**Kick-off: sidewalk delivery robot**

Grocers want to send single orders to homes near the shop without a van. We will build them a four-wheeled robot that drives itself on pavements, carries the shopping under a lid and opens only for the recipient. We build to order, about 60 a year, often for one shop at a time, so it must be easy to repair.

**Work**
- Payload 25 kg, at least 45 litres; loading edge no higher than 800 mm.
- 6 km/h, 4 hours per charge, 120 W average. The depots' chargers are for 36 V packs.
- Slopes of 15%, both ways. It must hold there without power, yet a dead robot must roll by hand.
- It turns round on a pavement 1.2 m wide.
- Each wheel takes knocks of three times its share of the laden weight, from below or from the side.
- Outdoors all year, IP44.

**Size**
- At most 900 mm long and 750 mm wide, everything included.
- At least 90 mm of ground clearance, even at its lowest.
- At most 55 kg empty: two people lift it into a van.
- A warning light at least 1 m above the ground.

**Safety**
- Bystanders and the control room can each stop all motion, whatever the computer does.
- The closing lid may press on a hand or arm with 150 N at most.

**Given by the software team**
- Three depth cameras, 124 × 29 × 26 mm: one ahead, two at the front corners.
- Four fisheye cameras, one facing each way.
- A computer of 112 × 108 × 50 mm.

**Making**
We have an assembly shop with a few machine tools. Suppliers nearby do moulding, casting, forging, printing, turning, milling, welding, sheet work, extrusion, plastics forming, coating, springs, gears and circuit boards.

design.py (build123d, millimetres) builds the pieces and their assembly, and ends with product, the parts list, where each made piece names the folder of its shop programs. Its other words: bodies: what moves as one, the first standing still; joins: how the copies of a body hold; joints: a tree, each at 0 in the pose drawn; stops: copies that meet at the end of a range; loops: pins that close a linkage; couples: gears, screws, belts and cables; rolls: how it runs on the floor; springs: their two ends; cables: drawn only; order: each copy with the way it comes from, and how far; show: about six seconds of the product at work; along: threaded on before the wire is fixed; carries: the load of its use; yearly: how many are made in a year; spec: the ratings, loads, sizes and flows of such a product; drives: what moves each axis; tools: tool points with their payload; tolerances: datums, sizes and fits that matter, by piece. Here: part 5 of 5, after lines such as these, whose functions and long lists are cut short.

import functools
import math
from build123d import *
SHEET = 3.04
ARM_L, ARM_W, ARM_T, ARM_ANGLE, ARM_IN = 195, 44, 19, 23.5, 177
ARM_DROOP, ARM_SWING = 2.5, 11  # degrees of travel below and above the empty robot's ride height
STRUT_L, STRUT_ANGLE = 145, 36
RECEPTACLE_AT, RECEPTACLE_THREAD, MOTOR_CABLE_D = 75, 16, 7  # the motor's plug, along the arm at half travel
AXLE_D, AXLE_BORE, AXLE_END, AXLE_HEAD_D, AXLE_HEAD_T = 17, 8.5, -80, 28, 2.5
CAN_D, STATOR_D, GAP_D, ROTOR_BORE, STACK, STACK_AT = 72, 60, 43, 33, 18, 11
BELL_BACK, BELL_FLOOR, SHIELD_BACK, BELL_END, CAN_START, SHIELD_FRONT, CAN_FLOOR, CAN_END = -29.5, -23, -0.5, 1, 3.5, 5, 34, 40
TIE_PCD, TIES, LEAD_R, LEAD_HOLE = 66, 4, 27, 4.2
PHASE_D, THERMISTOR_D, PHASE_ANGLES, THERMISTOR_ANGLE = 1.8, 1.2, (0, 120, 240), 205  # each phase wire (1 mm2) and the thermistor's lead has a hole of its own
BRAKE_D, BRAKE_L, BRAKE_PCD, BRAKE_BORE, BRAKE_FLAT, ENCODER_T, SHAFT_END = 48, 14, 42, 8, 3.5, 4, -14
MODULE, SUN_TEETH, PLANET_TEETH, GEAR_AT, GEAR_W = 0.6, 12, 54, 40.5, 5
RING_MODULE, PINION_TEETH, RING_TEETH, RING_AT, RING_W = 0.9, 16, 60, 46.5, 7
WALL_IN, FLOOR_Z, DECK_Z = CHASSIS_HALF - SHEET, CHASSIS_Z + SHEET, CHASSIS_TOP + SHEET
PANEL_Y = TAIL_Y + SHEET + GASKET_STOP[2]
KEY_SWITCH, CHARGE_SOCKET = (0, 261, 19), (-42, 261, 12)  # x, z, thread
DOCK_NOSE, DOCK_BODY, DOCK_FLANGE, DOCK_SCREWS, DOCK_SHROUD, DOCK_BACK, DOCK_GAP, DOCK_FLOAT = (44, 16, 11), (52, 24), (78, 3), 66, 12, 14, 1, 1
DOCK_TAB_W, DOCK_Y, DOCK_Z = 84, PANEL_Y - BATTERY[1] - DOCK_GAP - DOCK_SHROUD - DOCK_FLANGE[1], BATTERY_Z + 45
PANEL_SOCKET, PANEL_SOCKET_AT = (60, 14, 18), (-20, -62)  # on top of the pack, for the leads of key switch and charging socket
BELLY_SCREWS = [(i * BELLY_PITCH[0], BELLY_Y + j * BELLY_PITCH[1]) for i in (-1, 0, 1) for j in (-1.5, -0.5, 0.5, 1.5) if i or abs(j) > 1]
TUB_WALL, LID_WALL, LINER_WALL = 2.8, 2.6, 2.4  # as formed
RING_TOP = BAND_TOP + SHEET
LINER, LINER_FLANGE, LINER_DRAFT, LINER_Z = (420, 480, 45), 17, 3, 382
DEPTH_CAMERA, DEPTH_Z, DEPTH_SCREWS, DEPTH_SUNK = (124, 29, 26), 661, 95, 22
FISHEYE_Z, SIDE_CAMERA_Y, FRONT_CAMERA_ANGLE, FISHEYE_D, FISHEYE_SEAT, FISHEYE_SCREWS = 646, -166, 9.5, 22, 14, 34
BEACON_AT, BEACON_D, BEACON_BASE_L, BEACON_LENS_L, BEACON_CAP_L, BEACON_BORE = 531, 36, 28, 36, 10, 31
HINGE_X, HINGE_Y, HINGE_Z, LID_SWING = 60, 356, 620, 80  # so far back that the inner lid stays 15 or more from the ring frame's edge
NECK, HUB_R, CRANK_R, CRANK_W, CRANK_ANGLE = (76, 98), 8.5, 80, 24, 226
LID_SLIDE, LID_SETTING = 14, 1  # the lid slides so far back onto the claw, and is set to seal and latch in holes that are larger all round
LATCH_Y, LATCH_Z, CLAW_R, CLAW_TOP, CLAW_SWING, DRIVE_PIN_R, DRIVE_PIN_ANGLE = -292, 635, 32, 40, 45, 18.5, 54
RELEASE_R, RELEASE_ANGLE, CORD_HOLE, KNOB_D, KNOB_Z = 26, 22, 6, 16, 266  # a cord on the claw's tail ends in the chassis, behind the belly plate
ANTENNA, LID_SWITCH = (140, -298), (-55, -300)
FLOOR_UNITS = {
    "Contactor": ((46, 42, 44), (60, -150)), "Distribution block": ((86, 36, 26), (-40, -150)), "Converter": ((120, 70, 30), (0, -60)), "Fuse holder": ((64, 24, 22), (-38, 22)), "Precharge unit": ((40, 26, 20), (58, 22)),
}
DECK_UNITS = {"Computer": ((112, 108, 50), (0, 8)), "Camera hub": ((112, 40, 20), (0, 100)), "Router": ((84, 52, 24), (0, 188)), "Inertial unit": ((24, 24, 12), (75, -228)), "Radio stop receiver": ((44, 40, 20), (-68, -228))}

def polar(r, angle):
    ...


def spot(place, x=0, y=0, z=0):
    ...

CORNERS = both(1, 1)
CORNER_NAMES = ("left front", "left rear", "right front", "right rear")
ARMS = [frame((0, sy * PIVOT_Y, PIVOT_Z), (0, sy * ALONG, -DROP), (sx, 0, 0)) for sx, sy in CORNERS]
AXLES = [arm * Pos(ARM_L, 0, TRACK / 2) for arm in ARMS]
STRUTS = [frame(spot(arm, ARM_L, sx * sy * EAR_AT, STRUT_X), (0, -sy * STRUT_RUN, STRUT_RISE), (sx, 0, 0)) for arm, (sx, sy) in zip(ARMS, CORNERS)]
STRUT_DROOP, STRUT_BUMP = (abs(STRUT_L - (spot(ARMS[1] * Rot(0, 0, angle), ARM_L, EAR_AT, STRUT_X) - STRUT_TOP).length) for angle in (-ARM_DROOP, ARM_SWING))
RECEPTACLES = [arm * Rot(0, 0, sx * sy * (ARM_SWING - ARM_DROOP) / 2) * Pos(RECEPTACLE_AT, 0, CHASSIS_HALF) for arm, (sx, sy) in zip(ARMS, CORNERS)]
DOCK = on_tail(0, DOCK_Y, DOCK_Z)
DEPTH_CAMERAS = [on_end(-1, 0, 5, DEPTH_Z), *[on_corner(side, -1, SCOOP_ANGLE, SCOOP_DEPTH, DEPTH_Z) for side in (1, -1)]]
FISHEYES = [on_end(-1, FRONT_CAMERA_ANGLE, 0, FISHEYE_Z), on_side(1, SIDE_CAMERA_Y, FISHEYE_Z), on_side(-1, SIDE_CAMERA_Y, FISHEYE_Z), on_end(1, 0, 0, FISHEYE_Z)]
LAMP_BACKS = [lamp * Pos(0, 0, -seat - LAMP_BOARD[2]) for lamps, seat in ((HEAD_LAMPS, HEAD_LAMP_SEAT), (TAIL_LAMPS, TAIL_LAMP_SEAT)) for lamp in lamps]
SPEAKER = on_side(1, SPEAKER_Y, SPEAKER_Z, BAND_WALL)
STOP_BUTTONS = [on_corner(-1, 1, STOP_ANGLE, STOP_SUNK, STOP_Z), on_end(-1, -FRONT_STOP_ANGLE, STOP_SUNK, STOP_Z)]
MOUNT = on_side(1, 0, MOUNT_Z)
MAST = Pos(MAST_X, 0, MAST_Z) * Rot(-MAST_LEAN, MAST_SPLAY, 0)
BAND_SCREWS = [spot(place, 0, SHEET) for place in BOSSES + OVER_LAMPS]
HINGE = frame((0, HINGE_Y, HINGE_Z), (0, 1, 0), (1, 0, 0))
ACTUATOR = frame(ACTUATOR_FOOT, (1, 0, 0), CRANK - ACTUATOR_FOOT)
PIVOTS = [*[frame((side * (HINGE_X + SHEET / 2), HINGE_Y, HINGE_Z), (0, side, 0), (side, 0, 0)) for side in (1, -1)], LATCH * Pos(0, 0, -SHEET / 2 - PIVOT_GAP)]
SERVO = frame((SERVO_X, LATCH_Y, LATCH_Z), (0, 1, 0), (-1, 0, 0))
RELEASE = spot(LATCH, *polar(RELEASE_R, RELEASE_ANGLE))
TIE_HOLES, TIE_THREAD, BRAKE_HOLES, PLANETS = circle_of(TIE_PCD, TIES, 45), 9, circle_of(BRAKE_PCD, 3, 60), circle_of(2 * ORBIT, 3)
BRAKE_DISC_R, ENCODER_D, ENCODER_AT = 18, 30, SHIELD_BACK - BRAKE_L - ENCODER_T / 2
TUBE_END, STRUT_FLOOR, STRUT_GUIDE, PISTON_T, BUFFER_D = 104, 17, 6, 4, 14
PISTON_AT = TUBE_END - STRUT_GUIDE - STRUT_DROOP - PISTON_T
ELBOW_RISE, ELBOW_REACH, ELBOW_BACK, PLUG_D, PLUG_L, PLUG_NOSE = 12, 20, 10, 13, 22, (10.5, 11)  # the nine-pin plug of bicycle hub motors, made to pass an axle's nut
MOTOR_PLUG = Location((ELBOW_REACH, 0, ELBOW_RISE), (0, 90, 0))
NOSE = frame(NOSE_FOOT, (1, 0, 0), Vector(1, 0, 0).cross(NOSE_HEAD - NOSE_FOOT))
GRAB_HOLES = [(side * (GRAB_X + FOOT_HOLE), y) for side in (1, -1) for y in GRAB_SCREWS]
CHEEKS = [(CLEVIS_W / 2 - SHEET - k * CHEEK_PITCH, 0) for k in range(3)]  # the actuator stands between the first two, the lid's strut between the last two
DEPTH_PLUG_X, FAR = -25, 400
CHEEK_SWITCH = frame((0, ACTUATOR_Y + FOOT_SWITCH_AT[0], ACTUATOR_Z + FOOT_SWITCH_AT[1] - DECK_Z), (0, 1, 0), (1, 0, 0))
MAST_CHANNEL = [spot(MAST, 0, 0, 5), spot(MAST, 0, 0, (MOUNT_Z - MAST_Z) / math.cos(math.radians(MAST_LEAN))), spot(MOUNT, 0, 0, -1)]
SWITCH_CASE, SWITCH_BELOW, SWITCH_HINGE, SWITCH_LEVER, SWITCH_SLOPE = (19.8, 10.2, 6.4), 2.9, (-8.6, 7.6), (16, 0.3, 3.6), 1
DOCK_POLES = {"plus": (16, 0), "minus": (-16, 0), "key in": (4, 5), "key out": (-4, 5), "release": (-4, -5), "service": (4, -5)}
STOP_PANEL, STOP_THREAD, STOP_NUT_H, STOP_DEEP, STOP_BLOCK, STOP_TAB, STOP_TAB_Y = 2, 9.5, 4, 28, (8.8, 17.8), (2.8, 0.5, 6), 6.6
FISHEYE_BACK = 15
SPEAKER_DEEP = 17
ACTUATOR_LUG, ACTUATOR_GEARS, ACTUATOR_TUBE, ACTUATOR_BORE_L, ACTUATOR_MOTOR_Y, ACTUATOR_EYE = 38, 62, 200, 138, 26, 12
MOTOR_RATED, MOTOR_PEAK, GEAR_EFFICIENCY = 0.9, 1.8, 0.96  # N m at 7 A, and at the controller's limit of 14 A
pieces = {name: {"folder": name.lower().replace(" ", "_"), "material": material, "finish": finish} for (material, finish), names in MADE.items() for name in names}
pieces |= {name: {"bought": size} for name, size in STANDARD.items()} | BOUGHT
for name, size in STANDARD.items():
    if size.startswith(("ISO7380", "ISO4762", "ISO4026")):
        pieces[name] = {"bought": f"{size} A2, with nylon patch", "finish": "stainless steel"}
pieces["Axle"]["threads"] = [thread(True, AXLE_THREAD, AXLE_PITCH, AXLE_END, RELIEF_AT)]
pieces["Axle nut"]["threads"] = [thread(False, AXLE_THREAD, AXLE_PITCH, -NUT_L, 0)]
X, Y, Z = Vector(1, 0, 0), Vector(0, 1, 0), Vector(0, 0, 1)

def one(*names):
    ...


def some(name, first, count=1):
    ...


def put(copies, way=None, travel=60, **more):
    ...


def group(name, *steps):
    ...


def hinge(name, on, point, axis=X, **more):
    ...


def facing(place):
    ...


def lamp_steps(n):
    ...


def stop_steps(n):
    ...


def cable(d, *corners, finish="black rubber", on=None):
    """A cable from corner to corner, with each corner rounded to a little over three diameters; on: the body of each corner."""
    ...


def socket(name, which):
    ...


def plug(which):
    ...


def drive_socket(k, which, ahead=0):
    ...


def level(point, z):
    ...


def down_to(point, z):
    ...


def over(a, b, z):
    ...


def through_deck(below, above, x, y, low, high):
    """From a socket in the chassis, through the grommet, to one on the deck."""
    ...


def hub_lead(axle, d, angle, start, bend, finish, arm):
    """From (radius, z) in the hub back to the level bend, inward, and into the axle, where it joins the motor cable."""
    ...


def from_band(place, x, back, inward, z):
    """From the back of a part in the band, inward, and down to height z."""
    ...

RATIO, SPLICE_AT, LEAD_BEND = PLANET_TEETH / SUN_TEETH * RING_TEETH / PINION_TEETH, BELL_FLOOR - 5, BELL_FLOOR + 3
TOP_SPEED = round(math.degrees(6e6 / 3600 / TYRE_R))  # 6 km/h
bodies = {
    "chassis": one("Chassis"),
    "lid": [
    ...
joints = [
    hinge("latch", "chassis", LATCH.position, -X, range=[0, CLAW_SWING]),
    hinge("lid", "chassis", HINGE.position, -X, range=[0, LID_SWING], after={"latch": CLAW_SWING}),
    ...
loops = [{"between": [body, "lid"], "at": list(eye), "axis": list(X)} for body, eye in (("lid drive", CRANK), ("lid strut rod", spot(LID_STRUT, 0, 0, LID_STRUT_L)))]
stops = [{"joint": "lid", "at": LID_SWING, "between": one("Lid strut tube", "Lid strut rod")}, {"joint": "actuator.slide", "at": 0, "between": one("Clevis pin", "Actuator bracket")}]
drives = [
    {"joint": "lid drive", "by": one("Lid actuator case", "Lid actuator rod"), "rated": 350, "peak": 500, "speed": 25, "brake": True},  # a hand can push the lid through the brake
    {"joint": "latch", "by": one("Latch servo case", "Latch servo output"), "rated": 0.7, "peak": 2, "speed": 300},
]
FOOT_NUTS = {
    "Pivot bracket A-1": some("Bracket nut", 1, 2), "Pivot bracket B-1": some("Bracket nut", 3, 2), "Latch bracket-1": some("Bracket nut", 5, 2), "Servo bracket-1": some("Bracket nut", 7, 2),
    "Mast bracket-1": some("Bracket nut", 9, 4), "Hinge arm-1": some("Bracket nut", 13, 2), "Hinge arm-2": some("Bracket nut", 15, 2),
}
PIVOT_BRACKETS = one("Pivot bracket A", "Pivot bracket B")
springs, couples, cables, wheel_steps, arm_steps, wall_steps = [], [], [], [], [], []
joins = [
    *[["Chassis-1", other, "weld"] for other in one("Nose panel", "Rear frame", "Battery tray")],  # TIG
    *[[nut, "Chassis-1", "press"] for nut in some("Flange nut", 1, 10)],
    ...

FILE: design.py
for k, (where, (sx, sy)) in enumerate(zip(CORNER_NAMES, CORNERS)):
    own = lambda *names: [f"{name}-{k + 1}" for name in names]
    many = lambda name, count: some(name, k * count + 1, count)
    arm, wheel, rotor, strut, piston = (f"{where} {part}" for part in ("arm", "wheel", "rotor", "strut", "strut rod"))
    bar = ("Swing arm B-1", "Swing arm A-1", "Swing arm A-2", "Swing arm B-2")[k]
    out, axle, planets, cages, planet_washers = X * sx, AXLES[k], many("Planet gear", 3), many("Planet needle cage", 3), many("Planet washer", 6)
    outer_races, inner_races, o_rings, cover_screws = many("Rotor bearing outer ring", 2), many("Rotor bearing inner ring", 2), many("Cover O-ring", 2), many("Cover screw", 10)
    inboard, outboard = own("Inboard bearing outer ring", "Inboard bearing inner ring"), own("Outboard bearing outer ring", "Outboard bearing inner ring")
    spring_strut, washers = own("Strut tube", "Strut rod", "Strut spring", "Strut buffer"), many("Strut washer", 3)
    bodies[arm] = [
        bar, *own("Pivot pin", "Pivot set screw", "Pivot washer", "Pivot nut", "Strut spacer", "Lower strut screw", "Axle", "Axle key", "Cable seal", "Seal sleeve", "Axle nut", "Brake bell", "End shield", "Motor can", "Motor stator", "Motor windings", "Brake body", "Encoder", "Planet carrier"),
        washers[0], inboard[1], outboard[1], *outer_races, *many("Lead grommet", 4), *many("Tie screw", TIES), *many("Brake screw", 3), *many("Planet pin", 3), *planet_washers, *many("Carrier screw", 3),
    ]
    bodies[wheel] = [*own("Spoked wheel", "Tyre", "Hub shell", "Inner cover", "Outer cover", "Hub cap", "Shaft seal", "Ring gear"), inboard[0], outboard[0], *o_rings, *cover_screws]
    bodies[rotor] = [*own("Rotor shaft", "Motor rotor", "Sun gear", "Sun pin", "Brake disc", "Encoder magnet"), *inner_races]
    bodies[strut], bodies[piston] = own("Strut tube", "Strut spring"), own("Strut rod", "Strut buffer")
    joints += [
        hinge(arm, "chassis", spot(ARMS[k], 0, 0, ARM_IN), X * sy, range=[-ARM_DROOP, ARM_SWING]),
        hinge(wheel, arm, axle.position),
        hinge(rotor, arm, spot(axle, 0, 0, STACK_AT)),
        hinge(strut, arm, STRUTS[k].position),
        {"name": piston, "type": "slide", "on": strut, "moves": piston, "at": list(spot(STRUTS[k], TUBE_END)), "axis": list(Plane(STRUTS[k]).x_dir), "range": [-STRUT_BUMP, STRUT_DROOP]},
    ]
    loops.append({"between": [piston, "chassis"], "at": list(spot(STRUTS[k], STRUT_L)), "axis": list(X)})
    stops += [{"joint": arm, "at": -ARM_DROOP, "between": own("Strut tube", "Strut rod")}, {"joint": arm, "at": ARM_SWING, "between": own("Strut tube", "Strut buffer")}]
    springs.append({"copy": f"Strut spring-{k + 1}", "from": [strut, list(spot(STRUTS[k], STRUT_FLOOR))], "to": [piston, list(spot(STRUTS[k], PISTON_AT))]})
    for n, (planet, (x, y)) in enumerate(zip(planets, PLANETS)):
        bodies[f"{where} planet {n + 1}"] = [planet, cages[n]]
        joints.append(hinge(f"{where} planet {n + 1}", arm, spot(axle, x, y, GEAR_AT + GEAR_W / 2)))
        couples.append({"follows": f"{where} planet {n + 1}", "drive": wheel, "ratio": RING_TEETH / PINION_TEETH, "between": [planet, *own("Ring gear")], "unit": True})
    couples.append({"follows": rotor, "drive": f"{where} planet 1", "ratio": -PLANET_TEETH / SUN_TEETH, "between": [*own("Sun gear"), planets[0]], "unit": True})
    drives.append({"joint": wheel, "by": own("Motor stator", "Motor rotor"), "rated": round(MOTOR_RATED * RATIO * GEAR_EFFICIENCY, 1), "peak": round(MOTOR_PEAK * RATIO * GEAR_EFFICIENCY, 1), "speed": TOP_SPEED, "brake": True})
    joins += [
        *[[bush, *own("Pivot housing"), "press"] for bush in many("Pivot bush", 2)],
        *[[pin, seat, "press"] for pin in many("Planet pin", 3) for seat in own("Motor can", "Planet carrier")],
        *[[race, *own("Rotor shaft"), "press"] for race in inner_races],
        *[[race, seat, "press"] for race, seat in zip(outer_races, own("End shield", "Motor can"))],
        [*own("Pivot pin"), bar, "press"],
        *[[*own(a, b), "press"] for a, b in (
            ("Axle", "Brake bell"), ("Cable seal", "Axle"), ("Axle key", "Axle"), ("Sun gear", "Rotor shaft"), ("Sun pin", "Rotor shaft"), ("Sun pin", "Sun gear"), ("Shaft seal", "Inner cover"), ("Motor plug", "Motor receptacle"),
            ("Ring gear", "Hub shell"), ("Spoked wheel", "Hub shell"),  # shrunk on warm, with retaining compound
            ("Inboard bearing outer ring", "Inner cover"), ("Outboard bearing outer ring", "Outer cover"),  # with retaining compound
            ("Tyre", "Spoked wheel"),  # the air holds the beads
        )],
        *[[*own(a, b), "glue"] for a, b in (("Motor stator", "Motor can"), ("Motor rotor", "Rotor shaft"), ("Encoder magnet", "Rotor shaft"), ("Hub cap", "Outer cover"))],
    ]
    wheel_steps += [
        group(f"{where} rotor", put(own("Rotor shaft")), put(own("Motor rotor"), out), put(own("Sun gear"), out), put(own("Sun pin"), Plane(axle).y_dir), put(own("Encoder magnet"), -out)),
        group(f"{where} shield", put(own("End shield")), put([outer_races[0], inner_races[0]], out), put(many("Lead grommet", 4), out)),
        group(f"{where} bell", put(own("Brake bell")), put(own("Axle"), out, 100), put(own("Cable seal"), -out)),
        group(
            f"{where} motor", put(own("Motor can")), put([outer_races[1], inner_races[1]], -out), put(own("Motor stator", "Motor windings"), -out), put(f"@{where} rotor", -out), put(f"@{where} shield", -out),
            put(own("Brake body", "Brake disc"), -out), put(own("Encoder"), -out), put(many("Brake screw", 3), -out), put(f"@{where} bell", -out), put(many("Tie screw", TIES), -out, 110),
            put(many("Planet pin", 3), out), put(planet_washers[:3], out), put(planets + cages, out), put(planet_washers[3:], out), put(own("Planet carrier"), out), put(many("Carrier screw", 3), out),
        ),
        group(f"{where} inner cover", put(own("Inner cover")), put(inboard, out), put(own("Shaft seal"), -out), put(o_rings[0], out)),
        group(f"{where} outer cover", put(own("Outer cover")), put(outboard, -out), put(own("Hub cap"), out), put(o_rings[1], -out)),
        group(
            wheel, put(own("Hub shell")), put(own("Spoked wheel"), out, 100), put(own("Ring gear"), out), put(f"@{where} motor", -out, 120), put(f"@{where} inner cover", -out), put(cover_screws[:5], -out),
            put(f"@{where} outer cover", out), put(cover_screws[5:], out), put(own("Seal sleeve"), -out), put(own("Axle key"), -Plane(axle).x_dir, 170),
            put(own("Tyre"), in_place="opened"),  # the valve is hooked through its hole, and the tyre levered over the rim with its tube
        ),
        group(strut, put(own("Strut boss")), put(spring_strut, out), put(washers[1], out), put(own("Upper strut screw"), out)),
        group(
            arm, put(bar), put(own("Pivot pin"), -out), put(own("Pivot set screw"), Plane(ARMS[k]).y_dir * -sx * sy), put(f"@{wheel}", out), put(own("Axle nut"), -out),  # the axle nut is set with thread lock
            put(own("Strut spacer"), -out), put(f"@{strut}", -out), put(washers[0], -out), put(own("Lower strut screw"), -out),
        ),
    ]
    wall_steps += [
        group(f"{where} housing", put(own("Pivot housing")), put(many("Pivot bush", 2)[0], out), put(many("Pivot bush", 2)[1], -out), put(own("Pivot seal"), out)),
        *[put(f"Pivot plate-{k // 2 + 1}", -out)] * (sy < 0),
        put(f"@{where} housing", out), put(many("Housing screw", 4), -out),
        put(own("Motor receptacle"), out), put(own("Receptacle nut"), path=[list(out * -20), [0, 0, 30], list(out * -50), [0, 0, 90]]), put(own("Heat sink"), out), put(own("Motor controller"), -out, 40), put(many("Controller screw", 2), -out),
    ]
    arm_steps += [put(f"@{arm}", out, 120), put(own("Pivot washer"), -out), put(own("Pivot nut"), -out), put(washers[2], -out), put(own("Stud nut"), -out), put(own("Motor plug"), path=[list(Plane(RECEPTACLES[k]).x_dir * 15), [0, 0, -90]])]

    # The motor cable (3 x 1 mm2, four cores for the encoder and two for the brake) runs from the axle along the arm to its plug; the hub's leads join it in the axle's mouth.
    elbow, turn, supply = RECEPTACLES[k], AXLE_END + 5.5 - 3.2 * MOTOR_CABLE_D, drive_socket(k, "supply")
    lead_out = [supply + Y * (22 if sx > 0 else 30)] if sy < 0 else [supply - Y * 11, supply - Y * 33 - out * 29]  # at the rear, round the strut's screw
    cables += [
        cable(
            MOTOR_CABLE_D, spot(axle, 0, 0, SPLICE_AT), spot(axle, 0, 0, turn), spot(axle, -30, 0, turn), spot(elbow * MOTOR_PLUG, 0, 0, PLUG_L + 8), spot(elbow * MOTOR_PLUG, 0, 0, PLUG_L), on=[arm] * 3 + ["chassis"] * 2,
        ),
        *[hub_lead(axle, PHASE_D, angle, (LEAD_R, STACK_AT - 4), LEAD_BEND, "red rubber", arm) for angle in PHASE_ANGLES],
        cable(THERMISTOR_D, *[spot(axle, *polar(r, THERMISTOR_ANGLE), z) for r, z in ((LEAD_R, STACK_AT - 4), (LEAD_R, ENCODER_AT), (ENCODER_D / 2, ENCODER_AT))], finish="grey rubber", on=[arm] * 3),
        hub_lead(axle, 1.4, 270, (19, SHIELD_BACK - BRAKE_L), LEAD_BEND, "black rubber", arm),
        hub_lead(axle, 1.2, 90, (12, SHIELD_BACK - BRAKE_L - ENCODER_T), LEAD_BEND - 2, "grey rubber", arm),
        cable(6, supply, *lead_out, *down_to(socket("Distribution block", where), supply.Z), finish="orange rubber"),
    ]
    for d, which, aside, finish in ((5, "motor", -2.5, "black rubber"), (3.5, "sensors", 3, "grey rubber")):
        inside = spot(elbow, aside, 0, -32)
        cables.append(cable(d, spot(elbow, aside, 0, -ELBOW_BACK), inside, level(inside, drive_socket(k, which).Z), drive_socket(k, which, 12), drive_socket(k, which), finish=finish))

order = [
    put("Chassis-1"), *[put(some("Flange nut", 1, 10)[n::2], path=[[0, 0, -12], [-side * 50, 0, 0], [0, 0, 60]]) for n, side in enumerate((1, -1))],
    put(some("Clinch nut", 13, len(BELLY_SCREWS)), Z, 20),
    group("rear frame", put("Rear frame-1"), put(some("Clinch nut", 1, 6), -Y)),
    group("nose", put("Nose panel-1"), put(some("Clinch nut", 13 + len(BELLY_SCREWS), len(GRAB_HOLES)), -facing(NOSE))),
    put("@nose", -Y), put("Battery tray-1", Z, 130), put("@rear frame", Y),
    put("Battery dock-1", Y, 260), put(some("Dock screw", 1, 2), Y, 260), put("Breather-1", facing(NOSE)), put("Side panel-1", X), put("Side panel-2", -X),
    *[group(
        f"{where} grab bar", put(f"Grab bar-{n + 1}"),
        *[put(f"{name}-{first + 2 * n + k}", X * (1 - 2 * n) * (1 - 2 * k)) for name, first in (("Grab bracket", 1), ("Post screw", 17)) for k in (0, 1)],
    ) for n, where in enumerate(("front", "rear"))],
    put("@front grab bar", facing(NOSE)), put(some("Panel screw", 5 + len(BELLY_SCREWS), len(GRAB_HOLES)), facing(NOSE)),
    *wall_steps, *wheel_steps, *arm_steps,
    group("belly", put("Belly plate-1"), put(one(*FLOOR_UNITS), Z), put(some("Unit screw", 1, 10), Z), put("Drain valve-1", Z), put("Belly gasket-1", Z, 80), put(some("Gasket spacer", 7, len(BELLY_SCREWS)), Z)),
    put("@belly", -Z, 70), put(some("Panel screw", 5, len(BELLY_SCREWS)), -Z),
    group(
        "deck", put("Deck-1"), put(some("Clinch nut", 7, 6), -Z), put([*one("Deck grommet", "Cord grommet"), *some("Drain valve", 2, 2)], Z), put("Release knob-1", -Z), put(one(*DECK_UNITS), Z), put(some("Unit screw", 11, 10), Z), put(some("Standoff", 1, 4), Z), put("Safety board-1", Z),
        put(some("Small screw", 1, 4), Z), put([*some("Long post", 1, 2), *some("Rear post", 1, 2), *some("Short post", 1, 4)], Z), put(some("Post screw", 1, 8), -Z),
    ),
    put("@deck", Z), put(some("Deck screw", 1, 4), Z),
    *[group(f"head lamp {n + 1}", put(f"Head lamp housing-{n + 1}"), *lamp_steps(n)) for n in (0, 1)],
    group("tub", put("Tub-1"), put(one("Front strip", "Rear strip"), -Z), *[put(f"@head lamp {n + 1}", path=[[0, 0, 12], [0, 60, 0], [0, 0, 320]]) for n in (0, 1)]),
    put("@tub", Z, 420), put(some("Tub sleeve", 1, 6), Z, 340), put(some("Tub washer", 1, 6), Z, 340), put(some("Tub screw", 1, 6), Z, 340),
    group(
        "lid drive", put("Actuator bracket-1"), put(one("Foot switch case", "Foot switch lever"), -X), put(some("Foot switch screw", 1, 2), -X), put(one("Lid actuator case", "Lid actuator rod", "Lid actuator bush"), Z, 140),
        put("Actuator bracket-2", -X), put("Clevis pin-1", X), put(some("Clevis clip", 1, 2), Z, 140),
        put(one("Lid strut tube", "Lid strut rod", "Lid strut bush"), -X), put("Actuator bracket-3", -X), put("Clevis pin-2", -X), put(some("Clevis clip", 3, 2), path=[[0, 0, 12], [0, 60, 0]]),
    ),
    put("@lid drive", Z, 340), put(some("Actuator screw", 1, 6), Z, 340),
]
SECTION_OF = {"front": ([0], [0], []), "front left": ([1], [1], []), "front right": ([2], [2], []), "rear": ([], [3], [2, 3])}  # its depth cameras, fisheyes and lamps
for where, (depths, fisheyes, lamps) in SECTION_OF.items():
    order.append(group(
        f"band {where}", put(f"Band {where}-1"),
        *[step for n in depths for step in (put(f"Camera gasket-{n + 1}", facing(DEPTH_CAMERAS[n])), put([f"Depth camera-{n + 1}", f"Depth camera window-{n + 1}"], facing(DEPTH_CAMERAS[n])), put(some("Depth camera screw", 2 * n + 1, 2), -facing(DEPTH_CAMERAS[n]), 20))],
        *[step for n in fisheyes for step in (put(f"Fisheye O-ring-{n + 1}", -facing(FISHEYES[n]), 30), put(f"Fisheye camera-{n + 1}", -facing(FISHEYES[n]), 30), put(some("Fisheye screw", 2 * n + 1, 2), -facing(FISHEYES[n]), 20))],
        *[step for n in lamps for step in lamp_steps(n)],
        *(stop_steps(1) if where == "front" else ()),
    ))
MAST_WAY, ARM_TURN = facing(MAST), 110  # a hinge arm goes through its slot hub first, turned so far open
order += [
    group("band left", put("Band left-1"), put("Speaker-1", -X)),
    group("band rear right", put("Band rear right-1"), *stop_steps(0)),
    group("claw", put("Latch claw-1"), put("Hinge bush-3", -X)),
    *[group(foot, put(foot), put(nuts, -Z, 10)) for foot, nuts in FOOT_NUTS.items()],
    group("latch", put("@Latch bracket-1"), put("@claw", X), put("Shoulder screw-3", X), put("Hinge nut-3", -X)),
    group("servo", put("@Servo bracket-1"), put(one("Latch servo case", "Latch servo output"), -X), put(some("Small screw", 5, 4), -X)),
    *[group(f"hinge {n + 1}", put(f"@{bracket}"), put(f"Hinge bush-{n + 1}", -facing(PIVOTS[n]))) for n, bracket in enumerate(PIVOT_BRACKETS)],
    group(
        "ring", put("Ring frame-1"), put("@latch", -Z), put("@servo", X, 30), put("@Mast bracket-1", -Z), put(some("Bracket screw", 5, 8), Z), put([*some("Hinge collar", 1, 2), *one("Latch collar", "Liner gasket")], Z),
        put("Claw screw-1", path=[[56, 0, 0], [0, 0, -80]]),
        put(one("Antenna", "Lid switch"), Z), put(some("Panel nut", 2, 2), -Z), put("@hinge 1", -Z), put("@hinge 2", -Z), put(some("Bracket screw", 1, 4), Z),
        *[put(f"@Hinge arm-{n}", Y.rotate(Axis.X, CRANK_ANGLE - ARM_TURN), 160, turn={"at": list(HINGE.position), "axis": list(-X), "angle": ARM_TURN}) for n in (1, 2)],
        *[put(f"{name}-{n + 1}", facing(PIVOTS[n]) * way, 24) for n in (0, 1) for name, way in (("Shoulder screw", 1), ("Hinge nut", -1))],
        *[put(copy, -Z, 100) for copy in ("@band front", "@band front left", "@band front right", "@band left", "Band right-1", "Band rear left-1", "@band rear right", "@band rear")],
        put(some("Band screw", 1, len(BAND_SCREWS)), Z), put("Band gasket-1", -Z, 100),
    ),
    put("@ring", Z, 320), put(some("Post screw", 13, 4), Z), put(some("Stay screw", 1, 2), path=[[0, -80, 0], [0, 0, 320]]),
    put("Cross pin-1", path=[[170, 0, 0], [0, -150, 0], [-100, 0, 0], [0, 0, 250]]), put(some("Cross pin clip", 1, 2), path=[[0, 0, 20], [0, -150, 0], [0, 0, 250]]), put("Cargo floor-1", Z, 330), put(some("Post screw", 9, 4), Z, 330), put("Cargo liner-1", Z, 330),
    group(
        "lid", put("Lid frame-1"), put(some("Bracket nut", 17, 2), Z), put(some("Lid tape", 1, 2), -Z), put("Inner lid-1", -Z), put(some("Lid block", 1, 6), Z),
        put(one("Lid magnet", "Lid seal", "Striker"), -Z), put(some("Bracket screw", 17, 2), -Z),
    ),

    put("@lid", path=[[0, -LID_SLIDE, 0], [0, 0, 130]]), put(some("Lid washer", 1, 4), Z), put(some("Bracket screw", 13, 4), Z), put("Lid skin-1", Z, 100), put("Lid bead-1", in_place="poured"),
    group(
        "mast", put("Mast mount-1"), put("Mast ferrule-1", MAST_WAY), put("Mast rod-1", MAST_WAY), put("Pennant-1", MAST_WAY, 180),
        *[put(copy, MAST_WAY) for copy in one("Beacon base", "Beacon lamp", "Beacon lens", "Beacon cap")],
    ),
    put("@mast", X), put(some("Mast screw", 1, 3), X),
    group(
        "battery", put("Rear panel-1"), put(one("Key switch", "Charge socket"), Y), put(one("Key switch nut", "Panel nut"), -Y), put("Rear gasket-1", -Y), put(some("Gasket spacer", 1, 6), -Y), put("Battery-1", -Y), put(some("Panel screw", 1, 4), Y),
    ),
    put("@battery", Y, 260), put("@rear grab bar", Y), put(some("Rear screw", 1, 6), Y),
]

# Rails
#   36 V drives: battery (70 A) > 60 A fuse > contactor (100 A) > distribution block, on 10 mm2; from there a 15 A fuse and 1.5 mm2 to each controller (7 A rated, 14 A peak; 56 A in all).
#   The precharge unit fills the controllers' capacitors (2 mF) through 47 ohm. Their logic runs on 12 V and their brakes are still off the bus, so that only 20 mA leak and it reaches 97% in half a second.
#   The board closes the contactor once they report 90% of the pack's volts, which it measures at the converter's input.
#   36 V control: 7.5 A fuse > key switch (10 A) > converter, 6 A at most. Key switch and charging socket plug into the pack, and reach the robot by its dock; charging goes straight to its protection board.
#   19 V 4 A: computer, which feeds 5 V by USB to three depth cameras and the inertial unit; it also drives the speaker.
#   12 V 8 A and 5 V 3 A: router and safety board, which passes 12 V 0.5 A on to the controllers' logic. The camera hub takes 12 V 0.5 A from the router's terminals, and feeds 5 V to the four fisheyes.
#   36 V brake release, 1.1 A: the key at "push" (all else is off then), or a service battery on the charging socket's two spare poles, feeds a third core in each controller's cable.
#   That opens the four brakes past the contactor, and the robot rolls under a push of about 40 N.
# Each controller drives its motor and brake and reads its encoder, which also reports the windings' thermistor, all by the cable through the axle; a CAN chain with the torque-off line and the logic supply links them to the safety board.
# The safety board drives the lid actuator, latch servo, four lamps and beacon, and reads the lid switch. The foot switch lies in series with the coil of the lid's closing relay:
# if the lid lags, the actuator's foot lifts off it and the actuator stops; the board then locks the lid if the lid switch is made, and else opens it again.
# The stop chain runs through both stop buttons and the radio stop relay. It feeds the coils of contactor and precharge unit, the controllers' torque-off line, the lid's relays and the servo's supply switch:
# any of the three cuts all six drives and lets the brakes close. The board's watchdog switch lies in series with the contactor's coil, and the mirror contact tells it of a weld.
# Anybody can press a stop button. The radio stop relay opens when the control room's heartbeat, which comes by the router and not by the computer, is withheld or lost for a second.
RED, DATA = "red rubber", "grey rubber"
dock = {name: spot(DOCK, x, y, -DOCK_BACK) for name, (x, y) in DOCK_POLES.items()}
panel_socket = PANEL_Y + PANEL_SOCKET_AT[1] + PANEL_SOCKET[1] / 2
key = Vector(KEY_SWITCH[0], PANEL_Y + SHEET - 32, KEY_SWITCH[1])
charge = Vector(CHARGE_SOCKET[0], PANEL_Y + SHEET - 22, CHARGE_SOCKET[1])
stop_tabs, front_tabs = [{way: [spot(button, way * STOP_BLOCK[0] / 2, STOP_TAB_Y, -STOP_DEEP - STOP_TAB[2] - back) for back in (0, 10)] for way in (1, -1)} for button in STOP_BUTTONS]
stop_links = [[spot(button, way * STOP_BLOCK[0] / 2, -STOP_TAB_Y, -STOP_DEEP - STOP_TAB[2] - back) for way, back in ((1, 0), (1, 5), (-1, 5), (-1, 0))] for button in STOP_BUTTONS]
foot_lead = spot(Pos(*CHEEKS[0], DECK_Z) * CHEEK_SWITCH, 0, -SWITCH_BELOW, -SWITCH_CASE[2] / 2)
TRUNK = 362  # the level at which cables run under the cargo floor
# One wire of the rear stop button ends at the safety board, the other at the front button, so that the two lie in series
stop_ends = {1: [*down_to(plug("stop button") + X * 1.8, TRUNK + 4)], -1: [*down_to(front_tabs[-1][1], TRUNK + 4), front_tabs[-1][0]]}
cables += [
    cable(6, dock["plus"], dock["plus"] - Y * 18, *down_to(socket("Fuse holder", "in"), DOCK_Z), finish=RED),
    cable(6, *over(socket("Fuse holder", "out"), socket("Contactor", "in"), 242), finish=RED),
    cable(6, *over(socket("Contactor", "out"), socket("Distribution block", "plus"), 240), finish=RED),
    cable(6, dock["minus"], dock["minus"] - Y * 18, *down_to(socket("Distribution block", "minus"), DOCK_Z + 8)),
    cable(2.5, *over(socket("Fuse holder", "precharge"), socket("Precharge unit", "in"), 210), finish=RED),
    cable(2.5, *over(socket("Precharge unit", "out"), socket("Distribution block", "precharge"), 226), finish=RED),
    *[cable(4.5, end, Vector(end.X, panel_socket, end.Z)) for end in (key, charge)],
    *[cable(2.5, dock[pole], dock[pole] - Y * 14, *down_to(socket(*end), dock[pole].Z + rise), finish=finish) for pole, end, rise, finish in (
        ("key in", ("Fuse holder", "key"), 0, RED), ("key out", ("Converter", "key"), 0, RED), ("release", ("Distribution block", "key"), 8, "blue rubber"), ("service", ("Distribution block", "socket"), 12, "blue rubber"),
    )],
    cable(2.5, *over(socket("Converter", "minus"), socket("Distribution block", "converter"), 222)),
    cable(3.5, *through_deck(socket("Converter", "computer"), socket("Computer", "supply"), -11, 4, 250, 354), finish=RED),
    cable(4.5, *through_deck(socket("Converter", "board"), plug("supply"), -4, 11, 268, 322), finish=RED),
    cable(2.5, *through_deck(socket("Converter", "key") + X * 3.5, plug("pack volts"), 2, 2, 263, 334), finish=RED),
    cable(3, *through_deck(socket("Converter", "router"), socket("Router", "supply"), 9, 8, 254, 372), finish=RED),
    cable(3, *over(socket("Router", "supply") + X * 3.5, socket("Camera hub", "supply"), 326), finish=RED),
    cable(2.5, *through_deck(socket("Contactor", "coil"), plug("contactor"), 11, -4, 247, 330)),
    cable(2.5, *through_deck(socket("Precharge unit", "coil"), plug("contactor") + X * 4, 7, -10, 258, 326)),
    cable(1.5, RELEASE - Z * 1.6, level(RELEASE, KNOB_Z), finish="stainless steel", on=["latch", "chassis"]),  # a pull of 20 on the knob turns the claw open, against the dead servo
    cable(3, drive_socket(0, "bus in"), drive_socket(0, "bus in", 18), (90, -150, 253), (85, -215, 253), (-2, -229, 253), (-2, -229, 336), *down_to(plug("drives"), 336), finish=DATA),
    cable(3, drive_socket(0, "bus out"), drive_socket(0, "bus out", 40), drive_socket(1, "bus in", 40), drive_socket(1, "bus in"), finish=DATA),
    cable(3, drive_socket(1, "bus out"), drive_socket(1, "bus out", 78), drive_socket(3, "bus in", 78), drive_socket(3, "bus in"), finish=DATA),
    cable(3, drive_socket(3, "bus out"), drive_socket(3, "bus out", 40), drive_socket(2, "bus in", 40), drive_socket(2, "bus in"), finish=DATA),
    cable(3, *over(plug("computer"), socket("Computer", "board"), 351), finish=DATA),
    cable(3, *over(socket("Radio stop receiver", "board"), plug("radio stop"), 342)),
    cable(4, socket("Radio stop receiver", "router"), level(socket("Radio stop receiver", "router"), 354), (-72, 130, 354), *down_to(socket("Router", "radio stop"), 354), finish="blue rubber"),
    cable(3, *over(socket("Inertial unit", "computer"), socket("Computer", "inertial unit"), 352), finish=DATA),
    cable(4, *over(socket("Camera hub", "computer"), socket("Computer", "hub"), 354), finish=DATA),
    cable(4, *over(socket("Router", "computer"), socket("Computer", "router"), 354), finish="blue rubber"),
    cable(4, *from_band(DEPTH_CAMERAS[0], DEPTH_PLUG_X, DEPTH_SUNK, 22, TRUNK), *down_to(socket("Computer", "depth 0"), TRUNK), finish=DATA),
    *[cable(4, *from_band(DEPTH_CAMERAS[n], DEPTH_PLUG_X, DEPTH_SUNK, 22, 460), (side * 170, -262, 410), (side * 160, -258, TRUNK), (side * 40, -180, TRUNK), *down_to(socket("Computer", f"depth {n}"), TRUNK), finish=DATA) for n, side in ((1, 1), (2, -1))],
    cable(3, *from_band(FISHEYES[0], 0, FISHEYE_SEAT + FISHEYE_BACK, 15, TRUNK + 5), (50, -295, TRUNK + 5), *down_to(socket("Camera hub", "fisheye 0"), TRUNK + 5), finish=DATA),
    *[cable(3, *from_band(FISHEYES[n], 0, FISHEYE_SEAT + FISHEYE_BACK, 15, 580), (side * 264, -60, 430), (side * 264, -60, TRUNK + 5), *down_to(socket("Camera hub", f"fisheye {n}"), TRUNK + 5), finish=DATA) for n, side in ((1, 1), (2, -1))],
    cable(3, *from_band(FISHEYES[3], 0, FISHEYE_SEAT + FISHEYE_BACK, 13, 600), (30, 342, 570), (30, 342, TRUNK), (30, 215, TRUNK), *down_to(socket("Camera hub", "fisheye 3"), TRUNK), finish=DATA),
    *[cable(3.2, lamp.position, spot(lamp, 0, 0, -24), (side * 36, -255, 346), *down_to(plug(f"{name} head lamp"), 346)) for lamp, side, name in zip(LAMP_BACKS[:2], (1, -1), ("left", "right"))],
    *[cable(3.2, *from_band(lamp, 0, 0, 14, TRUNK - 4), (side * 126, 230, TRUNK - 4), (side * 62, 185, TRUNK - 4), *down_to(plug(f"{name} tail lamp"), TRUNK - 4)) for lamp, side, name in zip(LAMP_BACKS[2:], (1, -1), ("left", "right"))],
    cable(2.8, spot(MAST, 0, 0, BEACON_AT + BEACON_BASE_L + 4), MAST_CHANNEL[1], spot(MOUNT, 0, 0, -35), level(spot(MOUNT, 0, 0, -35), TRUNK + 9), *down_to(plug("beacon"), TRUNK + 9)),
    cable(2.5, *from_band(SPEAKER, 0, SPEAKER_DEEP, 14, TRUNK + 9), *down_to(socket("Computer", "speaker"), TRUNK + 9)),
    cable(  # with a loop for the foot's rise
        3.5, spot(ACTUATOR, 15, ACTUATOR_MOTOR_Y, 50), spot(ACTUATOR, 48, ACTUATOR_MOTOR_Y, 50), (48, 322, 470), (48, 250, 470), (48, 250, 340), (45, 215, 335), (-45, 150, 348), (-45, 90, 348), *down_to(plug("actuator"), 349),
        on=["actuator"] * 2 + ["chassis"] * 8,
    ),
    cable(2.5, foot_lead, foot_lead - Z * 11, (13, 228, foot_lead.Z - 11), (70, 215, 330), (74, -60, 330), *down_to(plug("foot switch"), 330)),
    cable(2.5, spot(SERVO, 0, 0, -26.7), spot(SERVO, 0, 0, -41), level(spot(SERVO, 0, 0, -41), 340), *down_to(plug("servo"), 340)),
    *[cable(
        1.8, tab, behind, level(behind, 430), (-185 + 2 * way, 252, TRUNK + 4), (-128 + 2 * way, 205, TRUNK + 4), (-114 + 2 * way, -190, TRUNK + 4), *stop_ends[way], finish="yellow rubber",
    ) for way, (tab, behind) in stop_tabs.items()],
    cable(1.8, *front_tabs[1], level(front_tabs[1][1], TRUNK + 4), (-60, -285, TRUNK + 4), *down_to(plug("stop button") - X * 1.8, TRUNK + 4), finish="yellow rubber"),
    *[cable(1.3, *link, finish="yellow rubber") for link in stop_links],  # puts each button's two contacts in series
    cable(3, Vector(*LID_SWITCH, RING_TOP - 24), Vector(*LID_SWITCH, 356), *down_to(plug("lid switch"), 356)),
    cable(4, Vector(*ANTENNA, RING_TOP - 14), Vector(*ANTENNA, 372), (125, -100, 372), *down_to(socket("Router", "antenna"), 372)),
]

product = {
    "name": "Four-wheeled sidewalk delivery robot",
    "yearly": 60,
    "pieces": pieces,
    "bodies": bodies,
    "joins": joins,
    "joints": joints,
    "stops": stops,
    "loops": loops,
    "couples": couples,
    "springs": springs,
    "drives": drives,
    "tools": [{"on": "Cargo liner-1", "at": [0, 0, LINER_Z + LINER_WALL], "payload_kg": 25}],
    "rolls": {"along": [0, -1, 0], "wheels": [[f"{where} wheel", f"Tyre-{k + 1}"] for k, where in enumerate(CORNER_NAMES)]},
    "carries": [{"on": ["Cargo liner-1"], "newtons": 250}],
    "tolerances": {"together": [["Motor can", "Planet carrier"]]},  # screwed together and centred by their common outside diameter, they are reamed in line for the planets' pins
    "cables": cables,
    "order": order,
    "show": [
        {"light": True, "seconds": 0.3},
        {"move": {"roll": 700}, "seconds": 2},
        {"move": {"latch": CLAW_SWING}, "seconds": 0.4},
        {"move": {"lid": LID_SWING, "actuator.slide": 0}, "seconds": 1.6},
        {"move": {"lid": 0, "actuator.slide": 0}, "seconds": 1.3},
        {"move": {"latch": 0}, "seconds": 0.4},
    ],
    "spec": {"grams": 51000, "volts": 36, "watts": 120, "run_hours": 4, "ip": 44, "use": "vehicle, outdoor"},
}
